**Kick-off: mobile manipulator**

Integrators who build machine-tending and kitting lines want a driverless platform with a seven-axis collaborative arm. It carries parts between shelves and machines. They add their own gripper, programs and further sensors, so it must arrive complete and leave room for these. We plan 100 a year.

**Arm**
- Payload 12 kg at a full reach of 1,400 mm, shoulder to wrist centre.
- Tool face to ISO 9409-1-50-4-M6.
- It must find carriers by its own 3D vision and be taught by hand.
- No outside cable that could snag. Protection IP54, against dust and coolant mist.

**Platform**
- Footprint within 1,700 × 1,100 mm, because of the aisles. Mass up to 800 kg, because of goods lifts.
- Travel at 2 m/s on level indoor floors, and straight over door sills of 5 mm.
- A deck 650 to 850 mm above the floor, for a 600 × 400 mm carrier lying along or across it. Deck load 600 N.

**Power**
- Two shifts a day, charging between jobs. The battery is 51.2 V nominal, to suit the customers' chargers.
- The charger's two poles stand 72 mm apart and 106 mm above the floor, and give 60 A. It must dock with either end. A full charge may take two hours.

**Safety**
- People walk all round it. ISO 3691-4 and ISO 10218 apply. A stop button must be in reach from every side.

**Cost and making**
- Build cost €70,000 each. Tooling for the whole product may not exceed €60,000.
- We build industrial trucks, so plate, sheet and general machining are our trade. We have two fitters for final assembly, so work that can be done and tested beforehand must not wait for them.

## Design

**What the arm and the floor ask**

1. **Arm loads.** The tool face lies 105 mm beyond the wrist centre. The payload alone puts 12 × 9.81 × 1.505 = 177 Nm on the shoulder. Links and drives bring this to an estimated 390 Nm. At the elbow it is 12 × 9.81 × 0.805 = 95 Nm, and about 145 Nm with forearm and head.

2. **Travel loads.** I estimate the robot at 650 kg. With payload and deck load, 723 kg move. Braking at 1.5 m/s² takes 723 × 1.5 = 1,085 N.

**Leaving room for a carrier beside the arm**

3. **The arm stands 245 mm off centre.** In the middle, its 300 mm plate would leave about 740 − 150 = 590 mm of flat deck, too short for a 600 mm carrier lying lengthwise. Off centre, about 835 mm stay free. A cabinet between platform and arm brings the deck to 745 mm and houses arm controller and inverter.

4. **It stands firm with the arm held out sideways.** With the castors turned inward, their contacts lie 245 mm from the centre line. Without the arm, the robot resists with 597 × 9.81 × 0.245 = 1,435 Nm. The loaded arm at full reach asks for 390 Nm. Fast moves add side forces at the shoulder's height, so tipping under these is to be tested. Forward, the chassis rests on the rocker pivots, 80 mm behind the arm's axis; tipping that way is to be worked out from the centre of gravity.

**Keeping the drive wheels on the floor**

5. **Two driven wheels amidships, four castors.** The robot turns on the spot with two motors; steered wheel modules would need more. On a rigid chassis, front castors on a 5 mm sill would lift the drive wheels by 2.5 mm. So each drive wheel shares a 20 mm steel rocker with its front castor.
   - The pivot lies 165 mm ahead of the wheel and 315 mm behind the castor, so the wheel carries 315/480 = 66% of the rocker's load, or 62 to 69% as the castor swivels.
   - A sill under both drive wheels turns the rockers against the chassis by 5/480 + 5 × 0.656/645 = 0.0155 rad, or 0.9°. They have 1.5°.
   - Wheel and castor load balance about the middle of the pivot boss, so its two bushes share the load.

6. **Wheel drives.** Each gives 70 Nm on a 100 mm radius, so both push with 1,400 N. At 2 m/s this takes 70 × 20 = 1,400 W each, from motors of 1.5 kW. Each brake holds 4 × 20 / 0.1 = 800 N.

**Bringing the arm's moment down to the chassis**

7. **Welded steel below, tube above.** The chassis is S235 plate, 10 mm for the floor and 8 mm for the walls, which suits our shop and keeps the weight low. The cabinet frame is 40 × 40 × 3 tube. Four braced posts stand under the arm at 240 mm centres. The peak of 750 Nm puts 750 / 0.24 / 2 = 1.6 kN on each, about 4 MPa, so stiffness governs.

8. **Light covers where they are large.** The cabinet's walls are 2 mm aluminium. Over about 2 m² this saves some 20 kg against steel. The low bands and skirts, which get knocked, are steel.

**Seven joints in slim links**

9. **Forks at shoulder and elbow.** A one-sided joint would hang the next link on the gear's bearing alone. Here a second bearing, at the other cheek, shares the load. Strain-wave gears leave a hollow middle for cables.

10. **Each axis against its load:**
    - Axis 1: on a level floor it only accelerates the arm, with 460 Nm rated. Axis 2's peak tilts its bearing by 750 Nm, of 760 allowed. Side force at the shoulder, about 240 mm higher, uses up the rest at 10 / 0.24 = 42 N, so the controller must cap this peak before any fast move; how far is to be worked out. It can't cap axis 2's brake, which holds up to 800 Nm and so can overload this bearing. Axis 1 needs a second row of rollers, or axis 2 a weaker brake that still holds 390 Nm; which of them is to be worked out.
    - Axis 2: needs 390 Nm. 1,400 W at 3,200 rpm, through 160:1 at 70%, give 468. Its brake holds 5 × 160 = 800 Nm.
    - Axes 3 and 4: need about 145 Nm and have 165. Their brakes hold 360 Nm.
    - At the peak of axis 2, axis 3's bearing is tilted by an estimated 630 Nm. One row of rollers takes 450, so it has two, for 720.
    - Axis 5's bearing sees 285 Nm. One row takes 187; two take 300.
    - Axes 5 and 6: 40 Nm rated, which allows the 12 kg to lie about 300 mm from the wrist centre.
    - Axis 7: 20 Nm, enough for 12 kg at 170 mm off its axis.

11. **Necks held by slanted screws.** An outside flange would spoil the slim link, and axial screws can't be reached from within. So M4 countersunk screws, at 60° to the axis, draw each neck onto an output ring. At axis 3, 20 × 3.5 kN × cos 60° = 35 kN. The peak moment would lift the neck at about 4 × 630 / 0.11 = 23 kN. A thin two-part cover hides the screws.

12. **Sand-cast links.** Die-casting tools for seven links would break the tooling limit, and milling them from solid would waste most of the metal. A356 castings on cores give hollow links with walls of about 5 to 7 mm. The six that move have draft from a middle parting, and all have about 2.5 mm of stock at their main machined seats.

**Cables that turn with the joints**

13. **One loom through the middle.** Each drive has a cable tube that turns with its output, with a 27 mm bore at the shoulder and 7 mm at the last axis. A connector in the output of axes 1 to 6 parts the loom, so each link is wired on its bench. Below axis 1, a 5 mm rubber disc closes the foot's 170 mm bore round the wires. Without it, the arm would be open to the cabinet, whose fans have no filters. Soft sealant beds the disc, and fills the gaps round the wires and the foot's two dowels.

**People, power and the integrator's additions**

14. **Two scanners at opposite corners.** Each sees 275°, so two cover all sides through a 34 mm slot. Four stop buttons stand on the deck and one on each long side.

15. **Battery of 80 Ah.** It holds 51.2 × 80 = 4.1 kWh and slides out sideways through a hatch. A bought arm controller needs 230 V, so an inverter feeds it. This wastes some energy but saves us developing a controller.

16. **Windows for sensors.** Six equal plastic panes, 600 a year, earn one small mould. The two wide ones are printed.

**How it is made**

- Chassis and frame: laser-cut plate and sawn tube, welded. The cross shaft's seats are bored in line after welding.
- Covers: 2 mm sheet, laser-cut and bent.
- Lid: 6 mm ABS, thermoformed, since a mould of 1,500 mm is out of reach.
- Drive housings, shafts and rings: turned. Shaft seats are ground.
- Arm covers and sensor head: printed PA12, painted.
- Seal in the foot: cut from 5 mm rubber sheet.
- Light rings: turned opal acrylic.
- Bought: motors, gears, brakes, encoders, bearings, wheels, castors, battery, scanners and controllers.

**Order of assembly, and service**

1. Weld, bore and coat the chassis. Fit castors, rockers and cross shaft.
2. Fit battery, control gear and scanners, then skirts, top plate and bands.
3. Bolt down controller, inverter and cabinet frame. Add walls, lid and arm plate.
4. Meanwhile, build each joint drive as one cartridge on the bench, and screw it into its link. Draw the foot's wires through its seal, bed this in the foot, then fit the wires' plugs.
5. Stack the arm from the foot outward, plugging in the loom at each joint before closing it.
6. Close the door; calibrate and test the stops.

For service, the skirts come off alone, and hatches behind the covers reach wheels and battery.

A robot slipping off a jack can crush someone, so each corner has a marked place for a toe jack, with room for a stand beside it. A 160 mm notch in the side skirt shows it, and so do two nicks in the base plate's edge when the skirt is off. The stand may reach 80 mm in, short of the castor. Half the robot's weight, 3.2 kN, lifted 40 mm outside the wall, bends a 140 mm strip of the plate with 6 × 3,200 × 40 / (140 × 10²) = 55 MPa.

**Check against the brief**

- 12 kg at 1,400 mm: met for holding at the tool face, with 390 of 460 Nm at the shoulder and 145 of 165 at the elbow. With the load's centre about 150 mm further out, the elbow has 1% left on estimated masses, so this limit is to be worked out from weighed links. Fast moves and stops by brake are to be tested, as the bearings of axes 1 (before side force) and 5 have only 1% and 5% in hand. Before that, axis 1's bearing or axis 2's brake must change. The controller must keep axes 1 and 2 from peaking together, which would overload axis 3's bearing.
- Tool face: met, four M6 on a 50 mm circle.
- Vision and hand teaching: provided, to be tested.
- No outside cables: met, all run inside the links.
- IP54: to be tested with dust and spray. Gaskets and lip seals are in place, and the rubber disc closes the foot against the cabinet. Axis 1 may run warmer above it, which is to be tested.
- Footprint: met, 1,500 × 973 mm over the door's screw heads.
- Mass: estimated at 650 kg; to be weighed.
- 2 m/s: met by the drives, with 1,400 N against some 140 N of rolling drag (2% of the weight). Tyre grip in braking is to be tested.
- 5 mm sills, taken square on: met, 0.9° of 1.5°. On a twisted floor one of the four supports goes light; what grip a drive wheel then keeps is to be worked out.
- Deck height and carrier: met, 745 mm and about 835 mm free.
- 600 N: to be tested for sag. With all of it on one 400 mm edge, in the middle of a 235 mm span, the lid sees 600/400 × 235/4 × 6/6² = 15 MPa. ABS yields at about 40; creep under a standing carrier is to be tested too.
- 51.2 V, docking at both ends: met, with 60 A contacts 72 mm apart and 106 mm up.
- Charge in two hours: 80 / 60 = 1.3 h at full current; the taper is to be tested.
- Two shifts: to be tested.
- Stop buttons on every side: met, the deck's four stand about 110 mm from its edges.
- Standards: to be assessed.
- Gripper and further sensors: provided for, by a 24 V, 1 A socket at the tool and six free windows.
- Two fitters: drives, links, rockers, frame and door come from benches. Their bench tests and the hours left for final assembly are to be worked out.
- Cost and tooling: not costed. Sand casting, the thermoformed lid, printed covers and a single small mould serve them.
- Weak spots that must change before release: axis 2's brake can overload axis 1's bearing, joint limits lie in software alone, and there are no lifting eyes, so a toe jack lifts the robot. An overrunning axis can pin someone, so the limits must be safety-rated, or the main axes need hard stops. Which of the two is to be worked out, from the rating that encoders and boards can reach and the blow that a stop must take. For hoisting, the frame needs lifting points, with every joint down to the chassis calculated for the full weight. The model has none of these changes yet: it lacks hard stops or safety-rated limits, lifting points, the new bearing or brake, and the controller's caps on the axes' peaks.

design.py (build123d, millimetres) builds the pieces and their assembly, and ends with product, the parts list, where each made piece names the folder of its shop programs. Part 1 of 6:

FILE: design.py
"""Mobile manipulator: a seven-axis collaborative arm on the cabinet of a driverless platform."""

import math
from bisect import bisect
from collections import defaultdict
from dataclasses import dataclass, replace
from functools import cache, partial
from itertools import accumulate

from build123d import *


# ---------------------------------------------------------------- Sizes: platform
LENGTH, WIDTH, CORNER_R = 1500, 970, 45
CLEARANCE_Z, SKIRT_Z, SLOT_Z, BAND_Z, LIGHT_Z, SEAM_Z, DECK_Z = 20, 176, 210, 307, 325, 720, 745
SHEET, BEND_R = 2, 2
PANEL_X, PANEL_GAP = 665, 3  # where side panels meet end panels
RECESS_W, RECESS_BACK_W, RECESS_DEPTH, SILL_Z = 344, 300, 32, 50
CONTACT_L, CONTACT_W, CONTACT_Y, CONTACT_Z, CONTACT_GAP = 96, 24, 36, 106, 3
BLOCK_W, BLOCK_H, BLOCK_T, BLOCK_NOSE, BLOCK_SCREW_Z = 136, 112, 6, 24, 38
COLLAR_HOLE, COLLAR_L = 26, 8  # a collar of the charging block takes each terminal through the wall
WINDOW_W, WINDOW_H, WINDOW_R, FITTING_Z = 110, 68, 12, 258
SIDE_WINDOW_X, END_WINDOW_Y, WIDE_WINDOW_Y, WIDE_WINDOW_W = 365, 215, 280, 240
SERVICE_X, SERVICE_W, SERVICE_H, SERVICE_DEPTH = -495, 120, 54, 24
BUTTON_X, BUTTON_W, BUTTON_H, BUTTON_DEPTH = 505, 76, 62, 28
FITTING_LIP = 7  # glued behind the band
PLATE_T, WALL_T, CORE_X, CORE_Y, BULKHEAD_X = 10, 8, 605, 420, -125  # the welded chassis
BASE_Z, TOP_Z = CLEARANCE_Z + PLATE_T, BAND_Z - SHEET
WALL_H = TOP_Z - PLATE_T - BASE_Z
POST, MIDDLE_POST_Y = 30, 230
TAB_L, TAB_W, TAB_HOLE = 40, 40, 22
SIDE_TAB_XS, END_TAB_YS = (-560, -125, 125, 560), (-285, 285)  # the skirts rest on these tabs
SKIRT_SCREW_XS, SKIRT_SCREW_YS, SKIRT_SCREW_Z = (-540, -400, 400, 540), (-325, -245, 245, 325), 193  # driven level, through the scanners' slot
BATTERY_HATCH, WHEEL_HATCH, END_HATCH = (-375, -146, 272), (-104, 104, 210), (-170, 170, 275)  # behind the covers: from, to, top
END_HATCH_SILL, LIP_Z, LIP_L = 50, SLOT_Z - 2, 680  # lips on the skirts close the slot in front of the hatches
SPLASH_Y, SPLASH_T, SPLASH_H, REAR_SPLASH_L, FRONT_SPLASH_L = 176, 4, 200, 228, 385  # walls between the castors and the electrics
BAND_FLANGE, BAND_SCREW_INSET, BAND_SCREW_XS, BAND_SCREW_YS = 36, 27, (-600, -200, 200, 600), (-380, 0, 380)
LEDGE_NOTCH = 16  # what is left of a side panel's flange beside an end panel's
JACK_X, JACK_W, JACK_H = 460, 160, 12  # notches in the side skirts, each for a toe jack and a stand beside it
DIFFUSER_W = 15
WHEEL_D, WHEEL_W, WHEEL_Y, WHEEL_CIRCLE = 200, 70, 370, 76
AXLE_Z = WHEEL_D / 2
GEARMOTOR_D, GEARMOTOR_L, GEARMOTOR_FLANGE, GEARMOTOR_CIRCLE = 110, 200, 146, 130
ROCKER_Y, ROCKER_T, PIVOT_X, ROCKER_SWING = 310, 20, 165, 1.5
CROSS_SHAFT_D, BOSS_D, BOSS_BORE, BOSS_L, BUSH_L, BUSH_FLANGE = 40, 60, 44, 130, 30, 2
BUSH_PLAY, SHIM_T, END_PLAY = 0.14, 2.3, 0.2  # pressing closes a bush by 0.05; the shims are chosen to suit the welded chassis
BOSS_END = BUSH_FLANGE + END_PLAY + SHIM_T
BOSS_Y = CORE_Y - WALL_T - BOSS_END - BOSS_L / 2
SUPPORT_Y, SUPPORT_T, SUPPORT_H = BOSS_Y - BOSS_L / 2 - BOSS_END, 12, 45
LINE_BORE = CROSS_SHAFT_D + 0.04  # through both walls and both supports, after welding
TAIL_HEEL, FRONT_HEEL = (-116, -96), (265, 295)  # where a rocker meets the base plate
CASTOR_X, CASTOR_Y, CASTOR_H, CASTOR_D, CASTOR_TRAIL, CASTOR_HOLES = 480, 290, 160, 125, 45, (105, 80)
SCANNER_X, SCANNER_Y, SCANNER_Z, SCANNER_D, SCANNER_HOOD, SCANNER_HOLES = 694, 429, 132, 100, 80, (50, 44)
BATTERY, BATTERY_X = (210, 490, 230), -255
GEAR_PLATE, GEAR_PLATE_X, RAIL_X, RAIL_L = (370, 330, 6), 400, 520, 320
WAY_D, SIDE_WAY_X, SCANNER_WAY_Y, SCANNER_WAY_Z = 25, 500, 340, 138  # cable ways in the walls
NOTCH_Y, NOTCH_W, NOTCH_Z = 310, 110, 265  # the harness lies in two notches of the bulkhead, above the battery
TRIM_T, PAD_T, PAD_ROOM = 2, 4, 3  # grommets, and the foam on the battery, free and squeezed
RISER_D, RISER_AT, MAINS_RISER_D, MAINS_RISER_AT = 110, (40, 0), 60, (-440, 355)  # cable ways up to the cabinet

# ---------------------------------------------------------------- Sizes: cabinet
LID_T, LID_EDGE_R, LID_DRAFT = 6, 8, 3
STOP_X, STOP_Y, STOP_HOLE = 638, 374, 22.3
STOP_SEAT_D, STOP_SEAT_DEPTH, GUSSET_HOLE = 40, 3, 42  # the buttons sit in the lid alone, their locknuts free of the frame
LID_SCREW_XS, MAGNET_X, MAGNET_D, MAGNET_H, LID_NUT_H = (-140, 245), 500, 25, 7, 12  # two screws hold the lid; magnets let its corners creep with heat
LID_GAP, SEAL_SQUEEZE = 1, 2  # round the arm plate, and the foam that closes it
ARM_X, ARM_PLATE, ARM_PLATE_T, ARM_PLATE_R, ARM_PLATE_HOLES, ARM_PLATE_PINS = 245, 300, 15, 35, 236, (260, 140)
TUBE, TUBE_WALL, TUBE_R, FRAME_X, FRAME_Y = 40, 3, 4, 705, 440  # the frame
FRAME_TOP = DECK_Z - LID_T
LUG_W, LUG_XS, BEARER_XS = 50, (-540, -90, 200, 540), (-450, -190, ARM_X - 160, ARM_X + 160)
CAP, CAP_T, CAP_R, HARNESS_HOLE, BRACE_RISE = 280, 20, 28, 140, 250  # the pedestal
SHELL_FLANGE, SHELL_TAB_XS, SHELL_TAB_YS = 36, (-600, -200, 200, 600), (-300, 0, 300)
BACKING_XS, BACKING_YS, BACKING_ZS = (-400, 0, 400), (-190, 190), (340, 712)  # tabs behind the free edges of shell and door
EARTH_AT, EARTH_Z = (245, 250), 370
DOOR_X, DOOR_POST_D = 700, 16  # the door on the far side
DOOR_SCREW_ZS, FAN, FAN_HOLES, FAN_XS, FAN_Z = (385, 660), 120, 105, (-400, 540), 520
MOUNT_H = 20  # rubber mounts
SWITCH_X, ISOLATOR_Z, RELEASE_Z, MODE_Z, CHARGER_Z = 30, 400, 495, 580, 655  # all four are reached through the closed door
SWITCH_PLATE_W, SWITCH_PLATE_T, SWITCH_LAND = 140, 6, 10


# ---------------------------------------------------------------- Sizes: arm
@dataclass(frozen=True)
class Drive:
    """One size of joint drive. Its axis is z; the gear's output face lies at z = 0, the motor below."""

    size: int
    ratio: int
    gear_d: float
    gear_circle: float
    gear_screw: int
    gear_screws: int
    roller_w: float
    roller_d: float
    tilt: int
    spline_w: float
    pitch_d: float
    inner_d: float
    out_circle: float
    out_screw: int
    out_screws: int
    pilot_d: float
    flange_t: float
    seat_t: float
    motor_d: float
    motor_l: float
    rotor_d: float
    housing_d: float
    housing_screw: int
    housing_screws: int
    shaft_d: float
    shaft_bore: float
    bearing_d: float
    tube_d: float
    tube_bore: float
    journal_d: float
    tube_bearing_d: float
    hub_bore: float
    brake_l: float
    lead_r: float
    lead_hole: float
    wire: float
    board: "Board"
    bearing: int
    tube_bearing: int
    watts: int
    brake_nm: float
    rated: int
    peak: int
    speed: int
    socket_z: float = 0
    plug_l: float = 0
    contacts: tuple = ()
    disc_screw: int = 0
    first_screw: float = 90
    spreader: bool = False
    nose: float = 0  # what a second row of rollers adds in front

    label = property(lambda s: f"size {s.size}" + " long" * bool(s.nose))
    roller_z = property(lambda s: -1 - s.roller_w - s.nose)
    row_zs = property(lambda s: sorted({-2.5 - s.roller_w / 2 - back for back in (0, s.nose)}))
    flange_z = property(lambda s: s.roller_z - s.spline_w)
    seat_z = property(lambda s: s.flange_z - s.flange_t)
    stator_z = property(lambda s: s.seat_z - 2)
    housing_z = property(lambda s: s.stator_z - s.motor_l - 4)
    rear_z = property(lambda s: s.housing_z - BEARING_W - LIP)
    brake_z = property(lambda s: s.rear_z - s.brake_l)
    shaft_z = property(lambda s: s.brake_z - GAP - ENCODER_T)
    board_z = property(lambda s: s.brake_z - READ_HEAD_H - SPACER_L)
    mouth_z = property(lambda s: s.gear_screw + 2)
    bearing_seat = property(lambda s: s.bearing_d + 0.025)  # H7, with retaining compound
    seat_bore = property(lambda s: s.housing_d + 1)
    housing_circle = property(lambda s: (s.motor_d + s.housing_d) / 2)
    out_depth = property(lambda s: 1.5 * s.out_screw + 3)
    dowel_d = property(lambda s: min(s.out_screw - 1, 6))
    cup_z = property(lambda s: -s.out_depth - s.nose)
    land_z = property(lambda s: s.cup_z + 1.5)
    ring_z = property(lambda s: s.brake_z - READ_HEAD_H - GAP)
    nose_d = property(lambda s: s.shaft_d - 3)


@dataclass(frozen=True)
class Board:
    """A round board. The sockets beside its hole open at hole_x; hole_ys are their places for minus, plus and data."""

    name: str
    d: float
    hole: float
    circle: float
    first_screw: float
    plug_h: float
    hole_x: float
    hole_ys: tuple
    data_at: tuple = ()
    phase_pitch: float = 0
    phase_y: float = 0
    phase_hole: float = 0


@dataclass(frozen=True)
class Seam:
    """A roll joint seen from outside: a light ring on the motor's link, then a bright ring on the next. In its drive's coordinates.
    The next link's neck stands on the gear's output ring and reaches round it with a sleeve. Slanted screws draw it down; the bright ring covers them."""

    drive: Drive
    d: float
    light_l: float
    step_d: float
    rim_h: float
    web: float
    recess_d: float
    screws: int
    first_screw: float = 0
    sleeve_l: float = 8.5
    step_cutter: float = 20

    shoulder_z = property(lambda j: j.drive.mouth_z - j.light_l)
    under_z = property(lambda j: j.drive.mouth_z + GAP)
    floor_z = property(lambda j: j.under_z + j.web)
    rim_z = property(lambda j: j.under_z + j.rim_h)
    neck_z = property(lambda j: j.rim_z + GAP)
    joint_z = property(lambda j: j.under_z + j.sleeve_l)
    cast_z = property(lambda j: j.under_z - STOCK)
    sleeve_d = property(lambda j: j.d - 2 * SEAM_COVER_T)
    pilot_d = property(lambda j: j.sleeve_d - 2 * LINK_WALL)
    neck_bore = property(lambda j: j.recess_d + 2)


@dataclass(frozen=True)
class Knuckle:
    """A drum between two cheeks. Lengths run along its axis from the middle, or along the fork from the axis."""

    drive: Drive
    drum_y: float
    ring_d: float
    cap_bore: float
    cap_screw: int
    cheek_y: float
    floor_y: float
    seat_y: float
    flat_y: float
    pocket_r: float
    screw_r: float
    cover_l: float
    dowel_l: float

    out_y = property(lambda k: k.drum_y - k.drive.gear_screw)
    hub_d = property(lambda k: k.drive.out_circle + 2 * k.drive.out_screw + 2)
    cap_circle = property(lambda k: (k.ring_d + k.cap_bore) / 2)
    disc_h = property(lambda k: k.cheek_y - k.out_y)
    cap_h = property(lambda k: k.cheek_y - k.drum_y - GAP)


GAP, EDGE, SLIDE_FIT, GLUE_FIT, FLOAT = 0.5, 0.5, 0.04, 0.06, 0.3
STEEL_PRESS, ALLOY_PRESS = 0.0013, 0.002  # interference for each millimetre of diameter
DOWEL_FIT = 0.05
LIGHT_HOLE, LIGHT_LEAD_Z, LIGHT_NOTCH, TERMINAL_W, TERMINAL_H = 3, 1, 7, 5, 3  # for a ring light's leads
GASKET_W, GASKET_T, GASKET_GROOVE = 3, 1.5, 1  # foam, squeezed by a third
STOCK, LINK_WALL, SEAT_T, COVER_WALL = 2.5, 6, 5, 3
BEARING_W, LIP, READ_HEAD_H, SPACER_L, ENCODER_T, BOARD_T, BRAKE_FLANGE, PILOT_H, HUB_T = 7, 1.5, 5.5, 5, 2.5, 1.6, 3, 2.5, 5
TUBE_BEARING_W, SEAL_W, SOCKET_H, PLUG_NOSE, PLUG_FLAT = 4, 4, 7.5, 6, 1
OUTPUT_ENCODER_T, ENCODER_SCREW, ENCODER_SCREW_L, ENCODER_SCREW_ANGLES = 3, 2, 6, (210, 330)
SPREADER_SPAN, SPREADER_Y, SPREADER_T, FILLER_T = 72, 22, 5, 2.5
SEAM_SCREW, SEAM_SCREW_L, SEAM_SLANT, SEAM_POCKET, SEAM_HEAD = 4, 12, 60, 9.2, (2.5, 1.7)  # a head's middle: inside the sleeve, below the joint
SEAM_DOWEL, SEAM_DOWEL_ANGLE, SEAM_FIT, SEAM_CORNER = 4, 45, 0.1, 1
SEAM_COVER_T, SEAM_COVER_SPAN, SEAM_COVER_SCREW = 2.5, 179.5, 3
# The hub connectors' contacts, by their pins: 60, 30 and 13 A, and signals. Each needs its pitch
HEAVY, MEDIUM, LIGHT, SIGNAL, COAXIAL = 3.6, 2.4, 1.6, 0.8, 3
CONTACT_PITCH = {HEAVY: 7.5, MEDIUM: 5.5, LIGHT: 4.2, SIGNAL: 2.5}
LEAD_IN, RING_HOLE, RING_HOLES = 1.5, 3, 4  # on the dark rings; a hook spanner turns the drive by their holes
LARGE_BOARD = Board("large", 90, 32, 76, 90, 4.2, -25, (-3.6, 3.6, -12.5), (24, -17), 13, -38.7, 2.8)
SMALL_BOARD = Board("small", 60, 18, 50, 90, 3, -13, (2.5, -2.5, -11.5), (18, -9), 8.6, -23, 1.7)
TOOL_BOARD = Board("tool", 54, 12, 46, 75, 2.5, 10, (3, 1, -2))
SIZE_40 = Drive(40, 160, gear_d=160, gear_circle=147, gear_screw=6, gear_screws=12, roller_w=28, roller_d=7, tilt=760, spline_w=20, pitch_d=102, inner_d=126,
                out_circle=84, out_screw=8, out_screws=8, pilot_d=44, flange_t=9, seat_t=14, motor_d=120, motor_l=40, rotor_d=74,
                housing_d=134, housing_screw=4, housing_screws=6, shaft_d=45, shaft_bore=34, bearing_d=58, tube_d=32, tube_bore=27, journal_d=30, tube_bearing_d=37,
                hub_bore=33, brake_l=18, lead_r=41, lead_hole=6.6, wire=4.5, board=LARGE_BOARD, bearing=6809, tube_bearing=6706,
                watts=1400, brake_nm=5, rated=460, peak=750, speed=120, socket_z=7, plug_l=18, disc_screw=4, first_screw=0, spreader=True,
                contacts=((7, (HEAVY, MEDIUM, MEDIUM) * 2), (13, (LIGHT, LIGHT, SIGNAL) * 4)))
SIZE_32 = Drive(32, 120, gear_d=122, gear_circle=113, gear_screw=4, gear_screws=12, roller_w=22, roller_d=6.5, tilt=450, spline_w=17, pitch_d=81, inner_d=96,
                out_circle=62, out_screw=6, out_screws=8, pilot_d=34, flange_t=7, seat_t=10, motor_d=85, motor_l=30, rotor_d=54,
                housing_d=97, housing_screw=3, housing_screws=6, shaft_d=35, shaft_bore=28, bearing_d=47, tube_d=26, tube_bore=22, journal_d=25, tube_bearing_d=32,
                hub_bore=28, brake_l=15, lead_r=35, lead_hole=5.5, wire=2.8, board=LARGE_BOARD, bearing=6807, tube_bearing=6705,
                watts=600, brake_nm=3, rated=165, peak=350, speed=150, socket_z=3, plug_l=17, disc_screw=4,
                contacts=((5.6, (MEDIUM, SIGNAL) * 4), (10.5, (LIGHT,) * 8)))
SIZE_20 = Drive(20, 100, gear_d=90, gear_circle=81, gear_screw=3, gear_screws=8, roller_w=18, roller_d=5, tilt=187, spline_w=12, pitch_d=51, inner_d=68,
                out_circle=42, out_screw=4, out_screws=8, pilot_d=25, flange_t=7, seat_t=9, motor_d=60, motor_l=22, rotor_d=38,
                housing_d=72, housing_screw=3, housing_screws=3, shaft_d=25, shaft_bore=19, bearing_d=37, tube_d=17, tube_bore=12, journal_d=15, tube_bearing_d=21,
                hub_bore=21, brake_l=12, lead_r=23, lead_hole=4.5, wire=2, board=SMALL_BOARD, bearing=6805, tube_bearing=6702,
                watts=250, brake_nm=0.8, rated=40, peak=100, speed=200, socket_z=3, plug_l=11, contacts=((7.2, (LIGHT, LIGHT, SIGNAL) * 4),))
SIZE_17 = Drive(17, 80, gear_d=80, gear_circle=71, gear_screw=3, gear_screws=8, roller_w=16, roller_d=4.5, tilt=124, spline_w=10, pitch_d=43, inner_d=58,
                out_circle=36, out_screw=4, out_screws=6, pilot_d=20, flange_t=7, seat_t=8, motor_d=50, motor_l=20, rotor_d=32,
                housing_d=62, housing_screw=3, housing_screws=3, shaft_d=20, shaft_bore=13, bearing_d=32, tube_d=11.5, tube_bore=7, journal_d=10, tube_bearing_d=15,
                hub_bore=12, brake_l=11, lead_r=19.5, lead_hole=3.4, wire=2, board=SMALL_BOARD, bearing=6804, tube_bearing=6700,
                watts=170, brake_nm=0.6, rated=20, peak=50, speed=360)
# With 12 kg at full reach, the peak torques of axes 2 and 4 tilt axes 3 and 5 by 630 and 285 Nm. Their gears have two rows of rollers.
LONG_32, LONG_20 = replace(SIZE_32, nose=16, tilt=720), replace(SIZE_20, nose=14, tilt=300)
PIVOT_D, PIVOT_BORE, JACK_SCREW = SIZE_40.shaft_d, SIZE_40.hub_bore + 4, 5  # shoulder and elbow are supported by the shaft bearing of size 40
TOOL_WIRE, DATA_WIRE, COAX_WIRE = 1.5, 2.5, 1.8
BASE_SEAM = Seam(SIZE_40, d=186, light_l=12, step_d=175, rim_h=16, web=4.5, recess_d=148, screws=20, sleeve_l=10)
ARM_SEAM = Seam(LONG_32, d=141, light_l=11, step_d=130, rim_h=15, web=4.5, recess_d=103, screws=20)
FOREARM_SEAM = Seam(LONG_20, d=108, light_l=10, step_d=98, rim_h=14, web=3.5, recess_d=70, screws=12)
WRIST_SEAM = replace(FOREARM_SEAM, drive=SIZE_20, screws=6, first_screw=30)  # the same rings, with every second screw
TOOL_SEAM = Seam(SIZE_17, d=97, light_l=10, step_d=87, rim_h=33, web=7, recess_d=66, screws=6, first_screw=10, step_cutter=6)
SHOULDER = Knuckle(SIZE_40, drum_y=80, ring_d=168, cap_bore=148, cap_screw=4, cheek_y=89, floor_y=100, seat_y=112, flat_y=139,
                   pocket_r=54, screw_r=62, cover_l=126, dowel_l=30)
ELBOW = Knuckle(SIZE_32, drum_y=68, ring_d=127, cap_bore=107, cap_screw=3, cheek_y=75, floor_y=84, seat_y=94, flat_y=114,
                pocket_r=41, screw_r=48, cover_l=100, dowel_l=24)

SHOULDER_H, UPPER_ARM_L, FOREARM_L = 395, 700, 700
DRIVE_1_Z, DRIVE_3_X, DRIVE_5_X, DRIVE_6_Y, DRIVE_7_X = 170, 168, 127, 71, 55  # the output faces, along their links
POSE = (-9, 40, 10, -120.5, -7, -89, 0)
LIMITS = (180, 120, 180, 150, 180, 145, 180)
FOOT_OUTLINE = ((260, 14), (258, 32), (242, 66), (212, 102), (192, 137), (186, 166))  # diameter, height
FOOT_CIRCLE, FOOT_FLANGE, FOOT_BORE, SCALLOP_R, SCALLOP_CIRCLE = 224, 20, 170, 22, 240

# The links' skins. x runs along the link, y along its pitch axis; z = 0 is the casting's parting.
# A row: x, y from, y to, half height, fullness (2 is an ellipse, 6 nearly square).
FORK_ROWS = ((-211, -91, 91, 91, 2), (-198, -91, 91, 91, 2), (-182, -94, 94, 90, 2), (-164, -106, 106, 89, 2.2), (-142, -126, 126, 86, 2.7),
             (-114, -144, 144, 82, 3.4), (-70, -153, 153, 78, 4), (0, -154, 154, 76, 4.2))
DRUM_ROWS = ((0, -125, 125, 90, 5), (40, -110, 110, 87, 3.6), (70, -97, 97, 80, 2.8), (90, -84, 84, 74, 2.3), (115, -72, 72, 70, 2),
             (135, -70, 70, 70, 2), (157, -72, 72, 72, 2))
UPPER_ARM_ROWS = ((158, -70, 70, 70, 2), (260, -67, 67, 67, 2), (380, -62, 62, 61, 2), (450, -62, 62, 58, 2.1), (510, -78, 78, 56, 2.4),
                  (570, -103, 103, 57, 2.9), (640, -123, 123, 61, 3.6), (700, -127, 127, 62, 4))
ELBOW_ROWS = ((0, -108, 108, 68, 5), (30, -95, 95, 66, 3.8), (52, -81, 81, 61, 2.9), (70, -67, 67, 56, 2.3), (90, -55, 55, 53, 2),
              (105, -53, 53, 53, 2), (118, -53, 53, 53, 2))
FOREARM_ROWS = ((118, -54, 54, 54, 2), (230, -51, 51, 51, 2), (340, -43, 45, 44, 2), (420, -33, 53, 39, 2.1), (500, -10, 82, 41, 2.2),
                (580, 8, 127, 48, 2.3), (650, 0, 170, 55, 2.3), (700, -15, 186, 57, 2.3))
HEAD_ROWS = ((-114, -38, 22, 18, 3), (-111, -43, 26, 23, 3), (-96, -48, 36, 32, 3), (-68, -51, 47, 43, 2.6), (-30, -52, 51, 50, 2.2),
             (10, -50, 50, 50, 2), (45, -48, 48, 48, 2), (64, -48, 48, 48, 2))
# The slots between the cheeks: bottom, height of the round, how far the bottom falls away towards the edges, and the splay of its flanks.
SHOULDER_SLOT, ELBOW_SLOT = (-142, 72, 28, 0), (530, 106, 90, 0.55)
SCOOP = ((380, -48), (480, 6), (560, 60), (625, 77))  # the forearm's inner face: x, y
WRIST_SEAT_Y, WRIST_COVER_L, WRIST_WINDOW_R, WRIST_SCREW_R = 132, 72, 39, 45
NECK_D = (84, 104)  # the head's neck towards axis 6, at the middle and at its ring
HEAD_SEAM_X, HEAD_SEAM_TILT, HEAD_BORE, HEAD_SCREW_R, HEAD_SCREW_ANGLES = -38, 22, 74, 44, (20, -53, -126)
LENS_X, LENS_L, LENS_W, LENS_TILT, LENS_FRAME = -63, 74, 14, 3, 4
CAMERA_L, CAMERA_W, CAMERA_DEPTH, CAMERA_BACK, CAMERA_SCREWS, CAMERA_PLUG_X = 64, 11.6, 11, -16, 28, -26  # from the window's middle and face
HOLDER_W, HOLDER_T, HOLDER_TIP, HOLDER_TOE, HOLDER_R, HOLDER_SCREWS = 28, 4, -20, -46, 3, (-42, 21)  # the camera's holder
ARC_Y, ARC_W, ARC_DEPTH, ARC_SPAN, ARC_CUTTER = 8, 6, 2.5, 190, 80  # the light arc on the shoulder drum
LED_W, LED_T, LED_GROOVE, LED_DEPTH, LED_SPAN, LED_RIB = 4, 1.5, 4.5, 2.5, 174, 4  # the strip behind it
TOOL_BODY_D, TOOL_FLAT, TOOL_KEY_ANGLES, TOOL_SOCKET_ANGLE, TOOL_CIRCLE, TOOL_PLATE_T = 88, 41, (270, 220), 170, 75, 6
TOOL_KEY_W, TOOL_KEY_L, TOOL_HOLE, TOOL_SCREW = 16, 28, 8, 3
ISO_D, ISO_CIRCLE, ISO_BORE, ISO_H = 63, 50, 31.5, 6  # ISO 9409-1-50-4-M6

PITCH = {2: 0.4, 3: 0.5, 4: 0.7, 5: 0.8, 6: 1, 8: 1.25, 10: 1.5, 12: 1.75}
TAP_DRILL = {3: 2.5, 4: 3.3, 5: 4.2, 6: 5, 8: 6.8, 10: 8.5, 12: 10.2}
CLEAR = {3: 3.4, 4: 4.5, 5: 5.5, 6: 6.6, 8: 9, 10: 11, 12: 13.5}
HEAD_D = {3: 5.5, 4: 7, 5: 8.5, 6: 10, 8: 13, 10: 16, 12: 18}
KEY = {3: 2.5, 4: 3, 5: 4, 6: 5, 8: 6, 10: 8, 12: 10}
STANDING = (Align.CENTER, Align.CENTER, Align.MIN)
HANGING = (Align.CENTER, Align.CENTER, Align.MAX)


# ---------------------------------------------------------------- Features
def pressed(d, rate):
    """The interference of a press fit."""
    return round(d * rate, 2)


class Drilled(BasePartObject):
    """A hole from the work plane down, with a counterbore (diameter, depth) or a countersink (diameter) if given."""

    def __init__(self, d, depth, counterbore=None, countersink=None):
        mouth = [(d, 0)]
        if counterbore:
            mouth = [(counterbore[0], 0), (counterbore[0], -counterbore[1]), (d, -counterbore[1])]
        if countersink:
            mouth = [(countersink + 1, 0.5), (d, (d - countersink) / 2)]
        super().__init__(spun([(0, mouth[0][1]), *mouth, (d, -depth), (0, -depth)]), mode=Mode.SUBTRACT)


class Tapped(BasePartObject):
    """A blind thread from the work plane down, drilled three pitches deeper."""

    def __init__(self, size, depth):
        core, bottom = TAP_DRILL[size], -depth - 3 * PITCH[size]
        super().__init__(spun([(0, 0), (size, 0), (size, -depth), (core, -depth), (core, bottom), (0, bottom)]), mode=Mode.SUBTRACT)


def half_section(corners, edge=EDGE):
    """The sketch to revolve about z, from (diameter, z) corners. Every square outside corner gets a lead-in chamfer."""
    points = [Vector(d / 2, 0, z) for d, z in corners]
    triples = list(zip(points[-1:] + points, points, points[1:] + points[:1]))
    sense = sum(here.cross(after).Y for _, here, after in triples)
    outline = []
    for before, here, after in triples:
        back, on = before - here, after - here
        if edge and here.X > 0 and on.cross(back).Y * sense > 0 and abs(back.dot(on)) < 1e-6:
            size = min(edge, 0.4 * back.length, 0.4 * on.length)
            outline += [here + back.normalized() * size, here + on.normalized() * size]
        else:
            outline.append(here)
    return Face(Wire.make_polygon(outline))


def ring_section(outside, bore, top, bottom, edge=EDGE):
    return half_section([(bore, top), (outside, top), (outside, bottom), (bore, bottom)], edge)


def spun(corners, at=Plane.XY):
    """A sharp-edged round tool body on the z axis of a plane."""
    return at * Solid.revolve(half_section(corners, 0), 360, Axis.Z)


def block(x0=-1000, x1=1000, y0=-1000, y1=1000, z0=-1000, z1=1000):
    return Solid.make_box(x1 - x0, y1 - y0, z1 - z0, Plane((x0, y0, z0)))


def bolt_circle(d, count, z, start=0.0, down=False):
    """Places on a circle, their z pointing up or down."""
    return [Rot(0, 0, start + 360 * k / count) * Pos(d / 2, 0, z) * Rot(180 * down, 0, 0) for k in range(count)]


def radial(d, count, z, start=0.0):
    """Places on a cylinder, their z pointing outward."""
    return [place * Rot(0, 90, 0) for place in bolt_circle(d, count, z, start)]


def grid(dx, dy, z=0.0):
    return [Pos(i * dx / 2, j * dy / 2, z) for i in (-1, 1) for j in (-1, 1)]


def facing(origin, way, across=None):
    """The place at origin whose z points that way."""
    return Plane(origin, x_dir=across, z_dir=way).location


def bent_strip(corners, thickness, radius):
    """The section of a bent sheet: corners of its outer face, walked with the metal on the left; radius is the inner one."""
    points = [Vector(*corner) for corner in corners]
    ways = [(b - a).normalized() for a, b in zip(points, points[1:])]
    lefts = [Vector(-way.Y, way.X) for way in ways]
    faces = []
    for depth in (0, thickness):
        last, edges = points[0] + lefts[0] * depth, []
        for corner, way, on, left, next_left in zip(points[1:], ways, ways[1:], lefts, lefts[1:]):
            turn = math.atan2(way.cross(on).Z, way.dot(on))
            outer = radius + thickness if turn > 0 else -radius
            centre = corner - way * abs(outer * math.tan(turn / 2)) + left * outer
            start, middle, end = (centre - side * (outer - depth) for side in (left, (left + next_left).normalized(), next_left))
            edges += [Edge.make_line(last, start)] * ((start - last).length > 1e-6) + [Edge.make_three_point_arc(start, middle, end)]
            last = end
        faces += edges + [Edge.make_line(last, tip := points[-1] + lefts[-1] * depth)] * ((points[-1] + lefts[-1] * depth - last).length > 1e-6)
    ends = [Edge.make_line(points[k], points[k] + lefts[k] * thickness) for k in (0, -1)]
    face = Face(Wire.combine(faces + ends)[0])
    return face if face.normal_at().Z > 0 else -face


# ---------------------------------------------------------------- Lofted skins
def oval(x, y0, y1, high, power):
    """A link's outline at x. Both halves lean in from the parting by the draft."""
    y, half, edges = (y0 + y1) / 2, (y1 - y0) / 2, []
    lean = math.tan(math.radians(1.5)) * high
    turns = [k * math.pi / 400 for k in range(401)]
    rise = [abs(math.sin(t)) ** (2 / power) if 0 < k < 400 else 0 for k, t in enumerate(turns)]
    for top in (high, -high):
        fine = [Vector(x, y + (half - lean * r * (1 - r)) * math.copysign(abs(math.cos(t)) ** (2 / power), math.cos(t)), top * r) for t, r in zip(turns, rise)]
        run = [0, *accumulate((b - a).length for a, b in zip(fine, fine[1:]))]
        spots = [(bisect(run, s := run[-1] * k / 12) - 1, s) for k in range(1, 12)]
        points = [fine[0], *(fine[i] + (fine[i + 1] - fine[i]) * ((s - run[i]) / (run[i + 1] - run[i])) for i, s in spots), fine[-1]]
        ways = [Vector(0, -lean, way * top).normalized() * (run[-1] / 12) for way in (1, -1)]
        edges.append(Edge.make_spline(points, ways, parameters=list(range(13)), scale=False))
    return Wire(edges)


def even(rows):
    """Rows at even steps, on curves that pass through the given ones and never overshoot them."""
    steps = [math.hypot(b[0] - a[0], max(abs(v - u) for u, v in zip(a[1:4], b[1:4]))) for a, b in zip(rows, rows[1:])]
    rates = [[(v - u) / h for u, v in zip(a, b)] for a, b, h in zip(rows, rows[1:], steps)]
    slopes = [rates[0], *([2 * p * q / (p + q) if p * q > 0 else 0 for p, q in zip(a, b)] for a, b in zip(rates, rates[1:])), rates[-1]]
    out, count = [], min(max(round(sum(steps) / 15), 20), 40)
    for i in range(count):
        s, k = i * sum(steps) / (count - 1), 0
        while k < len(steps) - 1 and s > steps[k]:
            s, k = s - steps[k], k + 1
        t, h = s / steps[k], steps[k]
        out.append([(1 + 2 * t) * (1 - t) ** 2 * a + t * (1 - t) ** 2 * h * p + t * t * (3 - 2 * t) * b + t * t * (t - 1) * h * q
                    for a, b, p, q in zip(rows[k], rows[k + 1], slopes[k], slopes[k + 1])])
    return out


@cache
def skin(rows, wall=0, barrel=False, dome=False):
    """A smooth solid through the rows, or the room inside it behind a wall. A barrel about y closes its start, a dome about y its end."""
    near = [(rows[max(k - 1, 0)], rows[min(k + 1, len(rows) - 1)]) for k in range(len(rows))]
    depth = lambda a, b, i: wall * math.hypot(1, (b[i] - a[i]) / (b[0] - a[0]))
    rows = [(r[0], r[1] + depth(a, b, 1), r[2] - depth(a, b, 2), r[3] - depth(a, b, 3), r[4]) for r, (a, b) in zip(rows, near)]
    if barrel:
        x, y0, y1, r, power = rows[0]
        rows = [(x - r * math.cos(math.radians(a)), y0, y1, r * math.sin(math.radians(a)), power) for a in (3, 10, 20, 30, 45, 60, 75)] + rows
    if dome:
        x, y0, y1, r, power = rows[-1]
        for f in (0.2, 0.4, 0.55, 0.7, 0.8, 0.88, 0.93, 0.96, 0.98, 0.993):
            half = (y1 - y0) / 2 * (1 - f**power) ** (1 / power)
            rows.append((x + r * f, (y0 + y1) / 2 - half, (y0 + y1) / 2 + half, r * math.sqrt(1 - f * f), power))
    return Solid.make_loft([oval(*row) for row in even(rows)])


def both_halves(outlines):
    """A drafted tool body: lofted through outlines above the parting, and mirrored below."""
    half = Solid.make_loft(outlines)
    return half.fuse(half.mirror(Plane.XY))


def fork_slot(slot, half_width, high, grow=0):
    """The U or V between two cheeks, with a saddle at its bottom."""
    bottom, rise, crown, splay = slot
    outlines, waist, ways = [], 0.75 - 0.45 * splay, [Vector(way, splay).normalized() for way in (-1, 1)]
    for z, drop in ((0, 0), (high / 2, 0.3 * crown), (high, crown)):
        y, x, top = half_width + grow + 0.03 * z, bottom - drop - grow * (1 + drop / high), bottom + rise
        bow = [Vector(p) for p in ((top, -y, z), (x + 0.28 * (top - x), -waist * y, z), (x, 0, z), (x + 0.28 * (top - x), waist * y, z), (top, y, z))]
        run = [0, *accumulate((b - a).length for a, b in zip(bow, bow[1:]))]
        sides = [(top, y, z), (top + 300, y, z), (top + 300, -y, z), (top, -y, z)]
        outlines.append(Wire([Edge.make_spline(bow, ways, parameters=run, scale=False), *(Edge.make_line(a, b) for a, b in zip(sides, sides[1:]))]))
    return both_halves(outlines)


def forearm_scoop(grow=0):
    """What the forearm leaves free for the head."""
    outlines = []
    for z in (0, 70):
        sweep = [Vector(x - grow / 2, y + grow + 0.03 * z, z) for x, y in SCOOP]
        sides = [sweep[-1], (800, sweep[-1].Y, z), (800, -100, z), (sweep[0].X, -100, z), sweep[0]]
        outlines.append(Wire([Edge.make_spline(sweep, [Vector(1, 0.45), Vector(1, 0)]), *(Edge.make_line(a, b) for a, b in zip(sides, sides[1:]))]))
    return both_halves(outlines)


def drafted_corner(x, y, side, grow=0):
    """All that lies beyond x and beyond y on one side, with draft from the parting: the room of a cover on its casting."""
    corners = lambda z, lean: [(x - grow - lean, side * (y - grow - lean), z), (x + 400, side * (y - grow - lean), z), (x + 400, side * 300, z), (x - grow - lean, side * 300, z)]
    return both_halves([Wire.make_polygon(corners(0, -2)), Wire.make_polygon(corners(100, 0))])


# ---------------------------------------------------------------- Standard parts
@cache
def make_cap_screw(size, length):
    with BuildPart() as screw:
        revolve(half_section([(0, size), (HEAD_D[size], size), (HEAD_D[size], 0), (size, 0), (size, -length), (0, -length)], 0), Axis.Z)
        with BuildSketch(Plane.XY.offset(size)):
            RegularPolygon(KEY[size] / 2, 6, major_radius=False)
        extrude(amount=-0.55 * size, mode=Mode.SUBTRACT)
    return screw.part


@cache
def make_countersunk_screw(size, length):
    with BuildPart() as screw:
        revolve(half_section([(0, 0), (2.24 * size, 0), (size, -0.62 * size), (size, -length), (0, -length)], 0), Axis.Z)
        with BuildSketch():
            RegularPolygon(0.32 * size, 6, major_radius=False)
        extrude(amount=-0.44 * size, mode=Mode.SUBTRACT)
    return screw.part


@cache
def make_button_screw(size, length):
    head, high = {4: 7.6, 5: 9.5, 6: 10.5}[size], 0.55 * size
    with BuildPart() as screw:
        revolve(half_section([(0, high), (0.4 * head, high), (0.9 * head, 0.4 * high), (head, 0.15 * high), (head, 0), (size, 0), (size, -length), (0, -length)], 0), Axis.Z)
        with BuildSketch(Plane.XY.offset(high)):
            RegularPolygon(0.3 * size, 6, major_radius=False)
        extrude(amount=-0.6 * high, mode=Mode.SUBTRACT)
    return screw.part


@cache
def make_dowel(d, length):
    with BuildPart() as dowel:
        revolve(ring_section(d, 0, length, 0, d / 10), Axis.Z)
    return dowel.part


def make_pull_dowel(d, length):
    with BuildPart() as dowel:  # ISO 8735
        revolve(ring_section(d, 0, length, 0, d / 10), Axis.Z)
        with Locations((0, 0, length)):
            Drilled(d - 2, d)
    return dowel.part


def make_set_screw(size, length):
    with BuildPart() as screw:
        revolve(half_section([(0, 0), (size, 0), (size, 0.1 * size - length), (0.8 * size, -length), (0, -length)], 0), Axis.Z)
        with BuildSketch():
            RegularPolygon(size / 4, 6, major_radius=False)
        extrude(amount=-0.6 * size, mode=Mode.SUBTRACT)
    return screw.part


@cache
def make_ring(outside, bore, top, bottom):
    """A plain bought ring on the z axis."""
    with BuildPart() as ring:
        revolve(ring_section(outside, bore, top, bottom, 0.3), Axis.Z)
    return ring.part


def make_bearing_inner(s):
    return make_ring(s.shaft_d + 3.8, s.shaft_d, BEARING_W, 0)


def make_bearing_outer(s):
    return make_ring(s.bearing_d, s.shaft_d + 4.2, BEARING_W, 0)


def make_tube_bearing_inner(s):
    return make_ring(s.journal_d + 2.4, s.journal_d, TUBE_BEARING_W, 0)


def make_tube_bearing_outer(s):
    return make_ring(s.tube_bearing_d, s.journal_d + 2.8, TUBE_BEARING_W, 0)


def make_spacer():
    with BuildPart() as spacer:
        with BuildSketch():
            RegularPolygon(5.5 / 2, 6, major_radius=False)
        extrude(amount=SPACER_L)
        Cylinder(1.5, 2 * SPACER_L, align=HANGING)
        with Locations((0, 0, SPACER_L)):
            Drilled(3, SPACER_L - 0.5)
    return spacer.part


# ---------------------------------------------------------------- Joint drives
def gear_holes(s, z):
    return bolt_circle(s.gear_circle, s.gear_screws, z, 180 / s.gear_screws)


def holding_holes(s, z):
    """Two screws keep gear and motor together until the drive is in its link."""
    return bolt_circle(s.gear_circle, 2, z, 90)


def light_lead_hole(s, z):
    return Pos(s.gear_circle / 2, 0, z)


def out_holes(s, z):
    return bolt_circle(s.out_circle, s.out_screws, z, 180 / s.out_screws)


def out_dowel(s, z):
    return Pos(s.out_circle / 2, 0, z)


def out_dowels(s, z):
    return bolt_circle(s.out_circle, 2, z)


def disc_holes(s, z):
    """Two screws keep a drive disc on its gear while the drum goes into its fork."""
    return bolt_circle(s.out_circle, 2, z, 90)


def housing_holes(s, z):
    return bolt_circle(s.housing_circle, s.housing_screws, z, s.first_screw, down=True)


def spacer_holes(board, z, down=True):
    return bolt_circle(board.circle, 3, z, 30, down)


def raceways(s, d):
    """The corners of each row's V on a diameter, from the back."""
    half = s.roller_d / math.sqrt(2)
    return [corner for z in s.row_zs for corner in ((d, z - half), (d + 2 * half, z), (d, z + half))]


def make_roller_outer(s):
    """Outer ring of the crossed roller bearing, with the seat of the lip seal."""
    race = s.inner_d + 0.4
    with BuildPart() as ring:
        revolve(half_section([(s.inner_d + 6, -1), (s.gear_d, -1), (s.gear_d, s.roller_z), (race, s.roller_z), *raceways(s, race), (race, -5), (s.inner_d + 6, -5)]), Axis.Z)
        with Locations(*gear_holes(s, -1), *holding_holes(s, -1)):
            Drilled(CLEAR[s.gear_screw], -s.roller_z)
        with Locations(light_lead_hole(s, -1)):
            Drilled(CLEAR[3], -s.roller_z)
    return ring.part


def make_roller_inner(s):
    """Inner ring of the crossed roller bearing: the joint's output."""
    with BuildPart() as ring:
        revolve(half_section([(s.pilot_d, 0), (s.inner_d, 0), *raceways(s, s.inner_d)[::-1], (s.inner_d, s.roller_z + 1), (s.pitch_d + 2, s.roller_z + 1),
                              (s.pitch_d + 2, s.cup_z), (s.tube_d + 1, s.cup_z), (s.tube_d + 1, s.land_z), (s.pilot_d, s.land_z)]), Axis.Z)
        with Locations(*out_holes(s, 0)):
            Drilled(s.out_screw, s.out_depth - 0.5)
        with Locations(*out_dowels(s, 0)):
            Drilled(s.dowel_d, s.dowel_d)
        if s.disc_screw:
            with Locations(*disc_holes(s, 0)):
                Drilled(s.disc_screw, s.out_depth - 0.5)
    return ring.part


def make_lip_seal(s):
    with BuildPart() as seal:
        revolve(half_section([(s.inner_d + 6, -1), (s.inner_d + 6, -5), (s.inner_d + 4, -5), (s.inner_d + 4, -2.2), (s.inner_d + 2, -2.2),
                              (s.inner_d + 1, -4), (s.inner_d, -4), (s.inner_d, -3.2), (s.inner_d + 1, -1)], 0), Axis.Z)
    return seal.part


def make_shaft_seal(s):
    """Sits in the flexspline's boss and runs on the rotor shaft's nose: it keeps the grease from encoders, brake and board."""
    lip, outside, top = s.nose_d, s.nose_d + 7, s.cup_z - 1
    with BuildPart() as seal:
        revolve(half_section([(outside, top), (outside, top - SEAL_W), (outside - 2, top - SEAL_W), (outside - 2, top - 1.2), (lip + 2.6, top - 1.2),
                              (lip + 1, top - 3), (lip, top - 3), (lip, top - 2.2), (lip + 1.6, top)], 0), Axis.Z)
    return seal.part


def make_circular_spline(s):
    with BuildPart() as spline:
        revolve(half_section([(s.pitch_d, s.roller_z), (s.gear_d, s.roller_z), (s.gear_d, s.flange_z), (s.pitch_d + 8, s.flange_z),
                              (s.pitch_d + 8, s.flange_z + PILOT_H), (s.pitch_d, s.flange_z + PILOT_H)]), Axis.Z)
        with Locations(*gear_holes(s, s.roller_z), *holding_holes(s, s.roller_z)):
            Drilled(CLEAR[s.gear_screw], s.spline_w)
        with Locations(light_lead_hole(s, s.roller_z)):
            Drilled(CLEAR[3], s.spline_w)
    return spline.part


def make_flexspline(s):
    top, boss, mouth = s.cup_z, s.cup_z - 1 - SEAL_W, s.flange_z + 3
    with BuildPart() as cup:
        revolve(half_section([(s.nose_d + 1, top), (s.pitch_d - 0.4, top), (s.pitch_d - 0.4, mouth), (s.pitch_d - 2, mouth), (s.pitch_d - 2, top - 1),
                              (s.nose_d + 13, top - 1), (s.nose_d + 13, boss), (s.nose_d + 7, boss), (s.nose_d + 7, top - 1), (s.nose_d + 1, top - 1)], 0), Axis.Z)
    return cup.part


def make_wave_generator(s):
    return make_ring(s.pitch_d - 2.4, s.shaft_d - 1, s.roller_z, s.flange_z + 3)


def make_stator(s):
    return make_ring(s.motor_d - GLUE_FIT, s.rotor_d + 1, s.stator_z, s.stator_z - s.motor_l)


def make_rotor(s):
    return make_ring(s.rotor_d, s.shaft_d + 3.5 + GLUE_FIT, s.stator_z - 1, s.stator_z - s.motor_l + 1)


def brake_d(s):
    return max(s.board.circle + 8, s.housing_d - 24)


def make_brake(s):
    """Magnet body of the spring-applied brake, with the room for its disc."""
    body, bore, room = brake_d(s), s.shaft_d + 6, 2 * s.lead_r - s.lead_hole - 1
    with BuildPart() as brake:
        revolve(half_section([(bore, s.rear_z), (s.housing_d, s.rear_z), (s.housing_d, s.rear_z - BRAKE_FLANGE), (body, s.rear_z - BRAKE_FLANGE),
                              (body, s.brake_z), (bore, s.brake_z), (bore, s.rear_z - 4.2), (room, s.rear_z - 4.2), (room, s.rear_z - 1.8), (bore, s.rear_z - 1.8)], 0), Axis.Z)
        with Locations(*housing_holes(s, s.brake_z)):
            Drilled(CLEAR[s.housing_screw], s.brake_l, counterbore=(HEAD_D[s.housing_screw] + 1, s.brake_l - BRAKE_FLANGE))
        with Locations(*spacer_holes(s.board, s.brake_z)):
            Drilled(3, 6)
        with Locations((0, s.lead_r, s.rear_z)):
            Drilled(s.lead_hole, s.brake_l)
    return brake.part


def make_brake_disc(s):
    """The disc is splined to its hub, so the brake comes off over hub and motor encoder."""
    # Disc and hub are drawn as one
    bore, hub, disc = s.shaft_d - 1, s.shaft_d + 5, 2 * s.lead_r - s.lead_hole - 2
    with BuildPart() as brake:
        revolve(half_section([(bore, s.rear_z), (hub, s.rear_z), (hub, s.rear_z - 2), (disc, s.rear_z - 2), (disc, s.rear_z - 4), (hub, s.rear_z - 4),
                              (hub, s.brake_z - GAP), (bore, s.brake_z - GAP)], 0.3), Axis.Z)
    return brake.part


def make_motor_encoder(s):
    return make_ring(s.shaft_d + 5, s.shaft_d - 1, s.brake_z - GAP, s.shaft_z)


def encoder_screws(s, d):
    return [radial(d, 1, s.ring_z - OUTPUT_ENCODER_T / 2, angle)[0] for angle in ENCODER_SCREW_ANGLES]


def make_output_encoder(s):
    """Two set screws hold it on the cable tube. Once it is off, so are read head, brake and gear."""
    outside, bore = s.shaft_d + 5, s.journal_d - 1 + SLIDE_FIT
    with BuildPart() as ring:
        revolve(ring_section(outside, bore, s.ring_z, s.ring_z - OUTPUT_ENCODER_T, 0.3), Axis.Z)
        with Locations(*encoder_screws(s, outside)):
            Drilled(ENCODER_SCREW, (outside - bore) / 2 + 1)
    return ring.part


def make_read_head(s):
    """Reads both encoder rings; stands on three feet."""
    with BuildPart() as head:
        with BuildSketch(Plane.XY.offset(s.brake_z - READ_HEAD_H)):
            Circle(s.shaft_d / 2 + 6)
            with PolarLocations(s.board.circle / 4, 3, 30):
                SlotCenterToCenter(s.board.circle / 2, 7)
            Circle(s.journal_d / 2 + 1, mode=Mode.SUBTRACT)
        extrude(amount=READ_HEAD_H - ENCODER_T - 2 * GAP)
        with Locations(*spacer_holes(s.board, s.brake_z - READ_HEAD_H)):
            Cylinder(3.2, READ_HEAD_H, align=HANGING)
            Drilled(CLEAR[3], READ_HEAD_H)
    return head.part


def make_board(board):
    with BuildPart() as plate:
        with BuildSketch():
            Circle(board.d / 2)
            Circle(board.hole / 2, mode=Mode.SUBTRACT)
            with PolarLocations(board.circle / 2, 3, board.first_screw):
                Circle(1.6, mode=Mode.SUBTRACT)
            if board.phase_hole:  # for the motor's leads
                with Locations((0, board.phase_y)), GridLocations(board.phase_pitch, 0, 3, 1):
                    Circle(board.phase_hole / 2, mode=Mode.SUBTRACT)
        extrude(amount=BOARD_T)
    return plate.part


def spreader_plan(r):
    """A sector over the bridge's switches, their shunts and the motor's pads."""
    with BuildSketch() as plan:
        Circle(r)
        Triangle(a=4 * r * math.tan(math.radians(SPREADER_SPAN / 2)), B=90 - SPREADER_SPAN / 2, C=90 - SPREADER_SPAN / 2, rotation=180,
                 align=(Align.CENTER, Align.MAX), mode=Mode.INTERSECT)
        split(bisect_by=Plane.ZX.offset(SPREADER_Y))
    return plan.sketch


def spreader_levels(s):
    """Its foot, the inside and outside of its roof, and the seat of its screws."""
    roof = s.board_z - BOARD_T - FILLER_T
    return s.rear_z - BRAKE_FLANGE, roof, roof - SPREADER_T, roof - 0.4


def spreader_holes(s, z):
    return housing_holes(s, z)[1:3]

def make_heat_spreader(s):
    """Stands beside the brake on two of its screws, and reaches over the bridge. With the gap filler it leads the bridge's heat to the motor housing
    at 2.7 K/W: 34 K for the 12.5 W of 12 kg at full reach, 46 K at rated torque."""
    foot, roof, top, seat = spreader_levels(s)
    with BuildPart() as spreader:
        extrude(Plane.XY.offset(top) * spreader_plan(s.housing_d / 2), amount=foot - top, dir=(0, 0, 1))
        with Locations((0, 0, foot)):
            Drilled(brake_d(s) + 2 * GAP, foot - roof)
        with Locations(*spreader_holes(s, top)):
            Drilled(CLEAR[s.housing_screw], foot - top, counterbore=(HEAD_D[s.housing_screw] + 1, seat - top))
    return spreader.part


def make_gap_filler(s):
    """Laid on wet. It stays soft, and peels off."""
    with BuildPart() as filler:
        extrude(Plane.XY.offset(s.board_z - BOARD_T) * spreader_plan(s.board.d / 2 - 1), amount=FILLER_T, dir=(0, 0, -1))
    return filler.part


def make_motor_housing(s):
    nose, pilot, flange, bearing_z = s.flange_z + 2, s.pitch_d + 8 - SLIDE_FIT, s.gear_d - SLIDE_FIT, s.flange_z + GAP
    with BuildPart() as housing:
        revolve(half_section([(s.bearing_d - 4, nose), (pilot, nose), (pilot, s.flange_z), (flange, s.flange_z), (flange, s.seat_z), (s.housing_d, s.seat_z),
                              (s.housing_d, s.housing_z), (s.motor_d, s.housing_z), (s.motor_d, s.stator_z), (s.motor_d - 5, s.stator_z),
                              (s.motor_d - 5, bearing_z - BEARING_W), (s.bearing_seat, bearing_z - BEARING_W), (s.bearing_seat, bearing_z), (s.bearing_d - 4, bearing_z)]), Axis.Z)
        with Locations(*gear_holes(s, s.flange_z)):
            Drilled(CLEAR[s.gear_screw], s.flange_t)
        with Locations(*holding_holes(s, s.flange_z)):
            Drilled(s.gear_screw, s.flange_t)
        with Locations(light_lead_hole(s, s.flange_z)):
            Drilled(CLEAR[3], s.flange_t)
        with Locations(*housing_holes(s, s.housing_z)):
            Tapped(s.housing_screw, 10)
    return housing.part


def make_rear_seat(s):
    """Holds the rear bearing. Spigot and pocket stop short of stator and bearing, so the flange always seats."""
    spigot, tip, bearing_z = s.motor_d - SLIDE_FIT, s.stator_z - s.motor_l - GAP, s.housing_z - BEARING_W - FLOAT
    with BuildPart() as seat:
        revolve(half_section([(s.motor_d - 5, tip), (spigot, tip), (spigot, s.housing_z), (s.housing_d, s.housing_z), (s.housing_d, s.rear_z), (s.bearing_d - 4, s.rear_z),
                              (s.bearing_d - 4, bearing_z), (s.bearing_seat, bearing_z), (s.bearing_seat, s.housing_z), (s.motor_d - 5, s.housing_z)]), Axis.Z)
        with Locations(*housing_holes(s, s.rear_z)):
            Drilled(CLEAR[s.housing_screw], BEARING_W + LIP)
        with Locations((0, s.lead_r, s.housing_z)):
            Drilled(s.lead_hole, BEARING_W + LIP)
    return seat.part


def make_lead_bush(s):
    with BuildPart() as bush:
        revolve(ring_section(s.lead_hole - GLUE_FIT, s.lead_hole - 0.7, s.housing_z, s.rear_z, 0), Axis.Z)
    return bush.part


def make_lead_sleeve(s):
    """Lines the hole through the gear in which the cartridge brings a ring light's leads to its face."""
    with BuildPart() as sleeve:
        revolve(ring_section(CLEAR[3] - GLUE_FIT, 2.3, -1, s.seat_z, 0), Axis.Z)
    return sleeve.part


def make_light_terminal():
    """Ends those leads on the gear's face. The ring light's own are pushed into it from the side."""
    with BuildPart() as terminal:
        Box(TERMINAL_W, TERMINAL_W, TERMINAL_H, align=STANDING)
        add(block(-0.6, TERMINAL_W, -1.1, 1.1, 0, TERMINAL_H - 0.4), mode=Mode.SUBTRACT)  # the wires' entry
    return terminal.part


GROMMET_T, TOOL_LANE = 5, TOOL_WIRE + GAP


def make_harness_grommet(s):
    """Slit; grips the three wires in the tool body's hub, so that they twist only in the cable tube."""
    with BuildPart() as grommet:
        with BuildSketch():
            Circle(s.hub_bore / 2 + 0.2)
            SlotCenterToCenter(2 * TOOL_LANE, TOOL_WIRE, rotation=90, mode=Mode.SUBTRACT)
            Rectangle(s.hub_bore, 1, align=(Align.MIN, Align.CENTER), mode=Mode.SUBTRACT)
        extrude(amount=GROMMET_T)
    return grommet.part


def make_harness_seal():
    """Closes the foot's bore round the wires from the cabinet, which pass it before they get their plugs. Drawn as drive 1 lies, with z = 0 on the arm plate."""
    # The seams' soft sealant beds it, and fills the gaps round the wires and the foot's dowels; it isn't drawn
    data_x, data_y = LARGE_BOARD.data_at
    with BuildPart() as seal:
        with BuildSketch():
            Circle((FOOT_BORE - GLUE_FIT) / 2)
            for member, y in lanes(2).items():
                with Locations((0, y)):
                    Rectangle(2 * (LOOM[member] + WIRE_GAP), LOOM[member] + 2 * WIRE_GAP, mode=Mode.SUBTRACT)
            for y in LARGE_BOARD.hole_ys[:2]:  # drive 1's own pair, beside the loom
                with Locations(((FOOT_WIRE_X - 2) / 2, y)):
                    SlotCenterToCenter(-2 - FOOT_WIRE_X, SIZE_40.wire + WIRE_GAP, mode=Mode.SUBTRACT)
            with Locations((data_x + 10, data_y)):
                Circle((DATA_WIRE + WIRE_GAP) / 2, mode=Mode.SUBTRACT)
        extrude(amount=GROMMET_T)
    return seal.part


def plug_outline(s, play=0):
    """Round with one flat, so that it goes in one way only."""
    with BuildSketch() as outline:
        Circle((s.hub_bore + play) / 2)
        split(bisect_by=Plane.ZX.offset(PLUG_FLAT - (s.hub_bore + play) / 2))
    return outline.sketch


def hub_contacts(s, play=0):
    """The pins' sections. On each circle they share the room by their pitches."""
    pins = [Face(Wire.make_circle((COAXIAL + play) / 2))]
    for r, sizes in s.contacts:
        pitches = [CONTACT_PITCH[size] for size in sizes]
        for size, pitch, end in zip(sizes, pitches, accumulate(pitches)):
            pins.append(Rot(0, 0, 360 * (end - pitch / 2) / sum(pitches)) * Pos(r, 0) * Face(Wire.make_circle((size + play) / 2)))
    return Sketch(pins)


def make_hub_socket(s):
    """Ends a drive's loom in its output's hub. Its crimped contacts are latched in after the wires have passed the cable tube."""
    top = s.socket_z + SOCKET_H
    with BuildPart() as socket:
        revolve(half_section([(0, top), (s.hub_bore + 3, top), (s.hub_bore + 3, s.socket_z), (s.hub_bore - GLUE_FIT, s.socket_z), (s.hub_bore - GLUE_FIT, -PILOT_H), (0, -PILOT_H)]), Axis.Z)
        extrude(Plane.XY.offset(top) * plug_outline(s, 0.1), amount=-PLUG_NOSE, mode=Mode.SUBTRACT)
        with Locations((0, 0, top - 3)):
            Box(s.hub_bore + 1.2, 5, 1.2, mode=Mode.SUBTRACT)
        extrude(Plane.XY.offset(top - PLUG_NOSE) * hub_contacts(s), amount=PLUG_NOSE - 1)
    return socket.part


def make_hub_plug(s):
    """Ends the loom of the link on a drive's output, and latches in the hub socket."""
    top = s.socket_z + SOCKET_H
    with BuildPart() as plug:
        extrude(Plane.XY.offset(top - PLUG_NOSE) * plug_outline(s), amount=PLUG_NOSE + s.plug_l)
        with Locations((0, 0, top - 3)):
            Box(s.hub_bore + 0.8, 4, 1)
        extrude(Plane.XY.offset(top - PLUG_NOSE) * hub_contacts(s, 0.1), amount=PLUG_NOSE, mode=Mode.SUBTRACT)
    return plug.part


def shaft_steps(s):
    """Diameter, upper and lower end of each step, from the seal's nose to the seat of brake and encoder."""
    bearing_z, bearing_seat = s.flange_z + GAP - BEARING_W, s.shaft_d + 0.01
    steps = [(s.nose_d, s.roller_z), (s.shaft_d - 1 + pressed(s.shaft_d, STEEL_PRESS), s.flange_z + 3), (bearing_seat, bearing_z), (s.shaft_d + 3.5, bearing_z - 1),
             (s.shaft_d + 8, s.stator_z - 1), (s.shaft_d + 3.5, s.housing_z), (bearing_seat, s.rear_z), (s.shaft_d - 1 - GLUE_FIT, s.shaft_z)]
    return [(d, top, bottom) for (d, bottom), top in zip(steps, [s.cup_z - GAP, *(z for _, z in steps)])]


def make_rotor_shaft(s):
    """Its rear end holds the cable tube's bearing."""
    outside = [(d, z) for d, *ends in shaft_steps(s) for z in ends]
    seat, floor = s.tube_bearing_d + 0.025, s.shaft_z + TUBE_BEARING_W
    with BuildPart() as shaft:
        revolve(half_section([(s.shaft_bore, outside[0][1]), *outside, (seat, s.shaft_z), (seat, floor), (s.shaft_bore, floor)], 0.3), Axis.Z)
    return shaft.part


def make_clamp_ring(s):
    """Pressed on behind the glued rotor."""
    top = s.stator_z - s.motor_l + 1
    with BuildPart() as ring:
        revolve(ring_section(s.shaft_d + 10, s.shaft_d + 3.5 - pressed(s.shaft_d, ALLOY_PRESS), top, top - 4, 0.3), Axis.Z)
    return ring.part


def make_cable_tube(s):
    """Turns with the output, guards the cables from the rotor shaft, and carries the output encoder right behind a bearing of its own, in which it slides.
    Its funnel gathers the wires behind the hub socket."""
    flange, top, end = s.pilot_d + pressed(s.pilot_d, ALLOY_PRESS), -PILOT_H - FLOAT, s.ring_z - OUTPUT_ENCODER_T
    journal, journal_z, funnel = s.journal_d - 0.02, s.shaft_z + TUBE_BEARING_W + FLOAT, s.hub_bore - 3
    with BuildPart() as tube:
        revolve(half_section([(s.tube_bore, top - (funnel - s.tube_bore) / 2), (funnel, top), (flange, top), (flange, s.land_z), (s.tube_d, s.land_z), (s.tube_d, journal_z),
                              (journal, journal_z), (journal, s.ring_z), (s.journal_d - 1, s.ring_z), (s.journal_d - 1, end), (s.tube_bore, end)], 0.3), Axis.Z)
    return tube.part
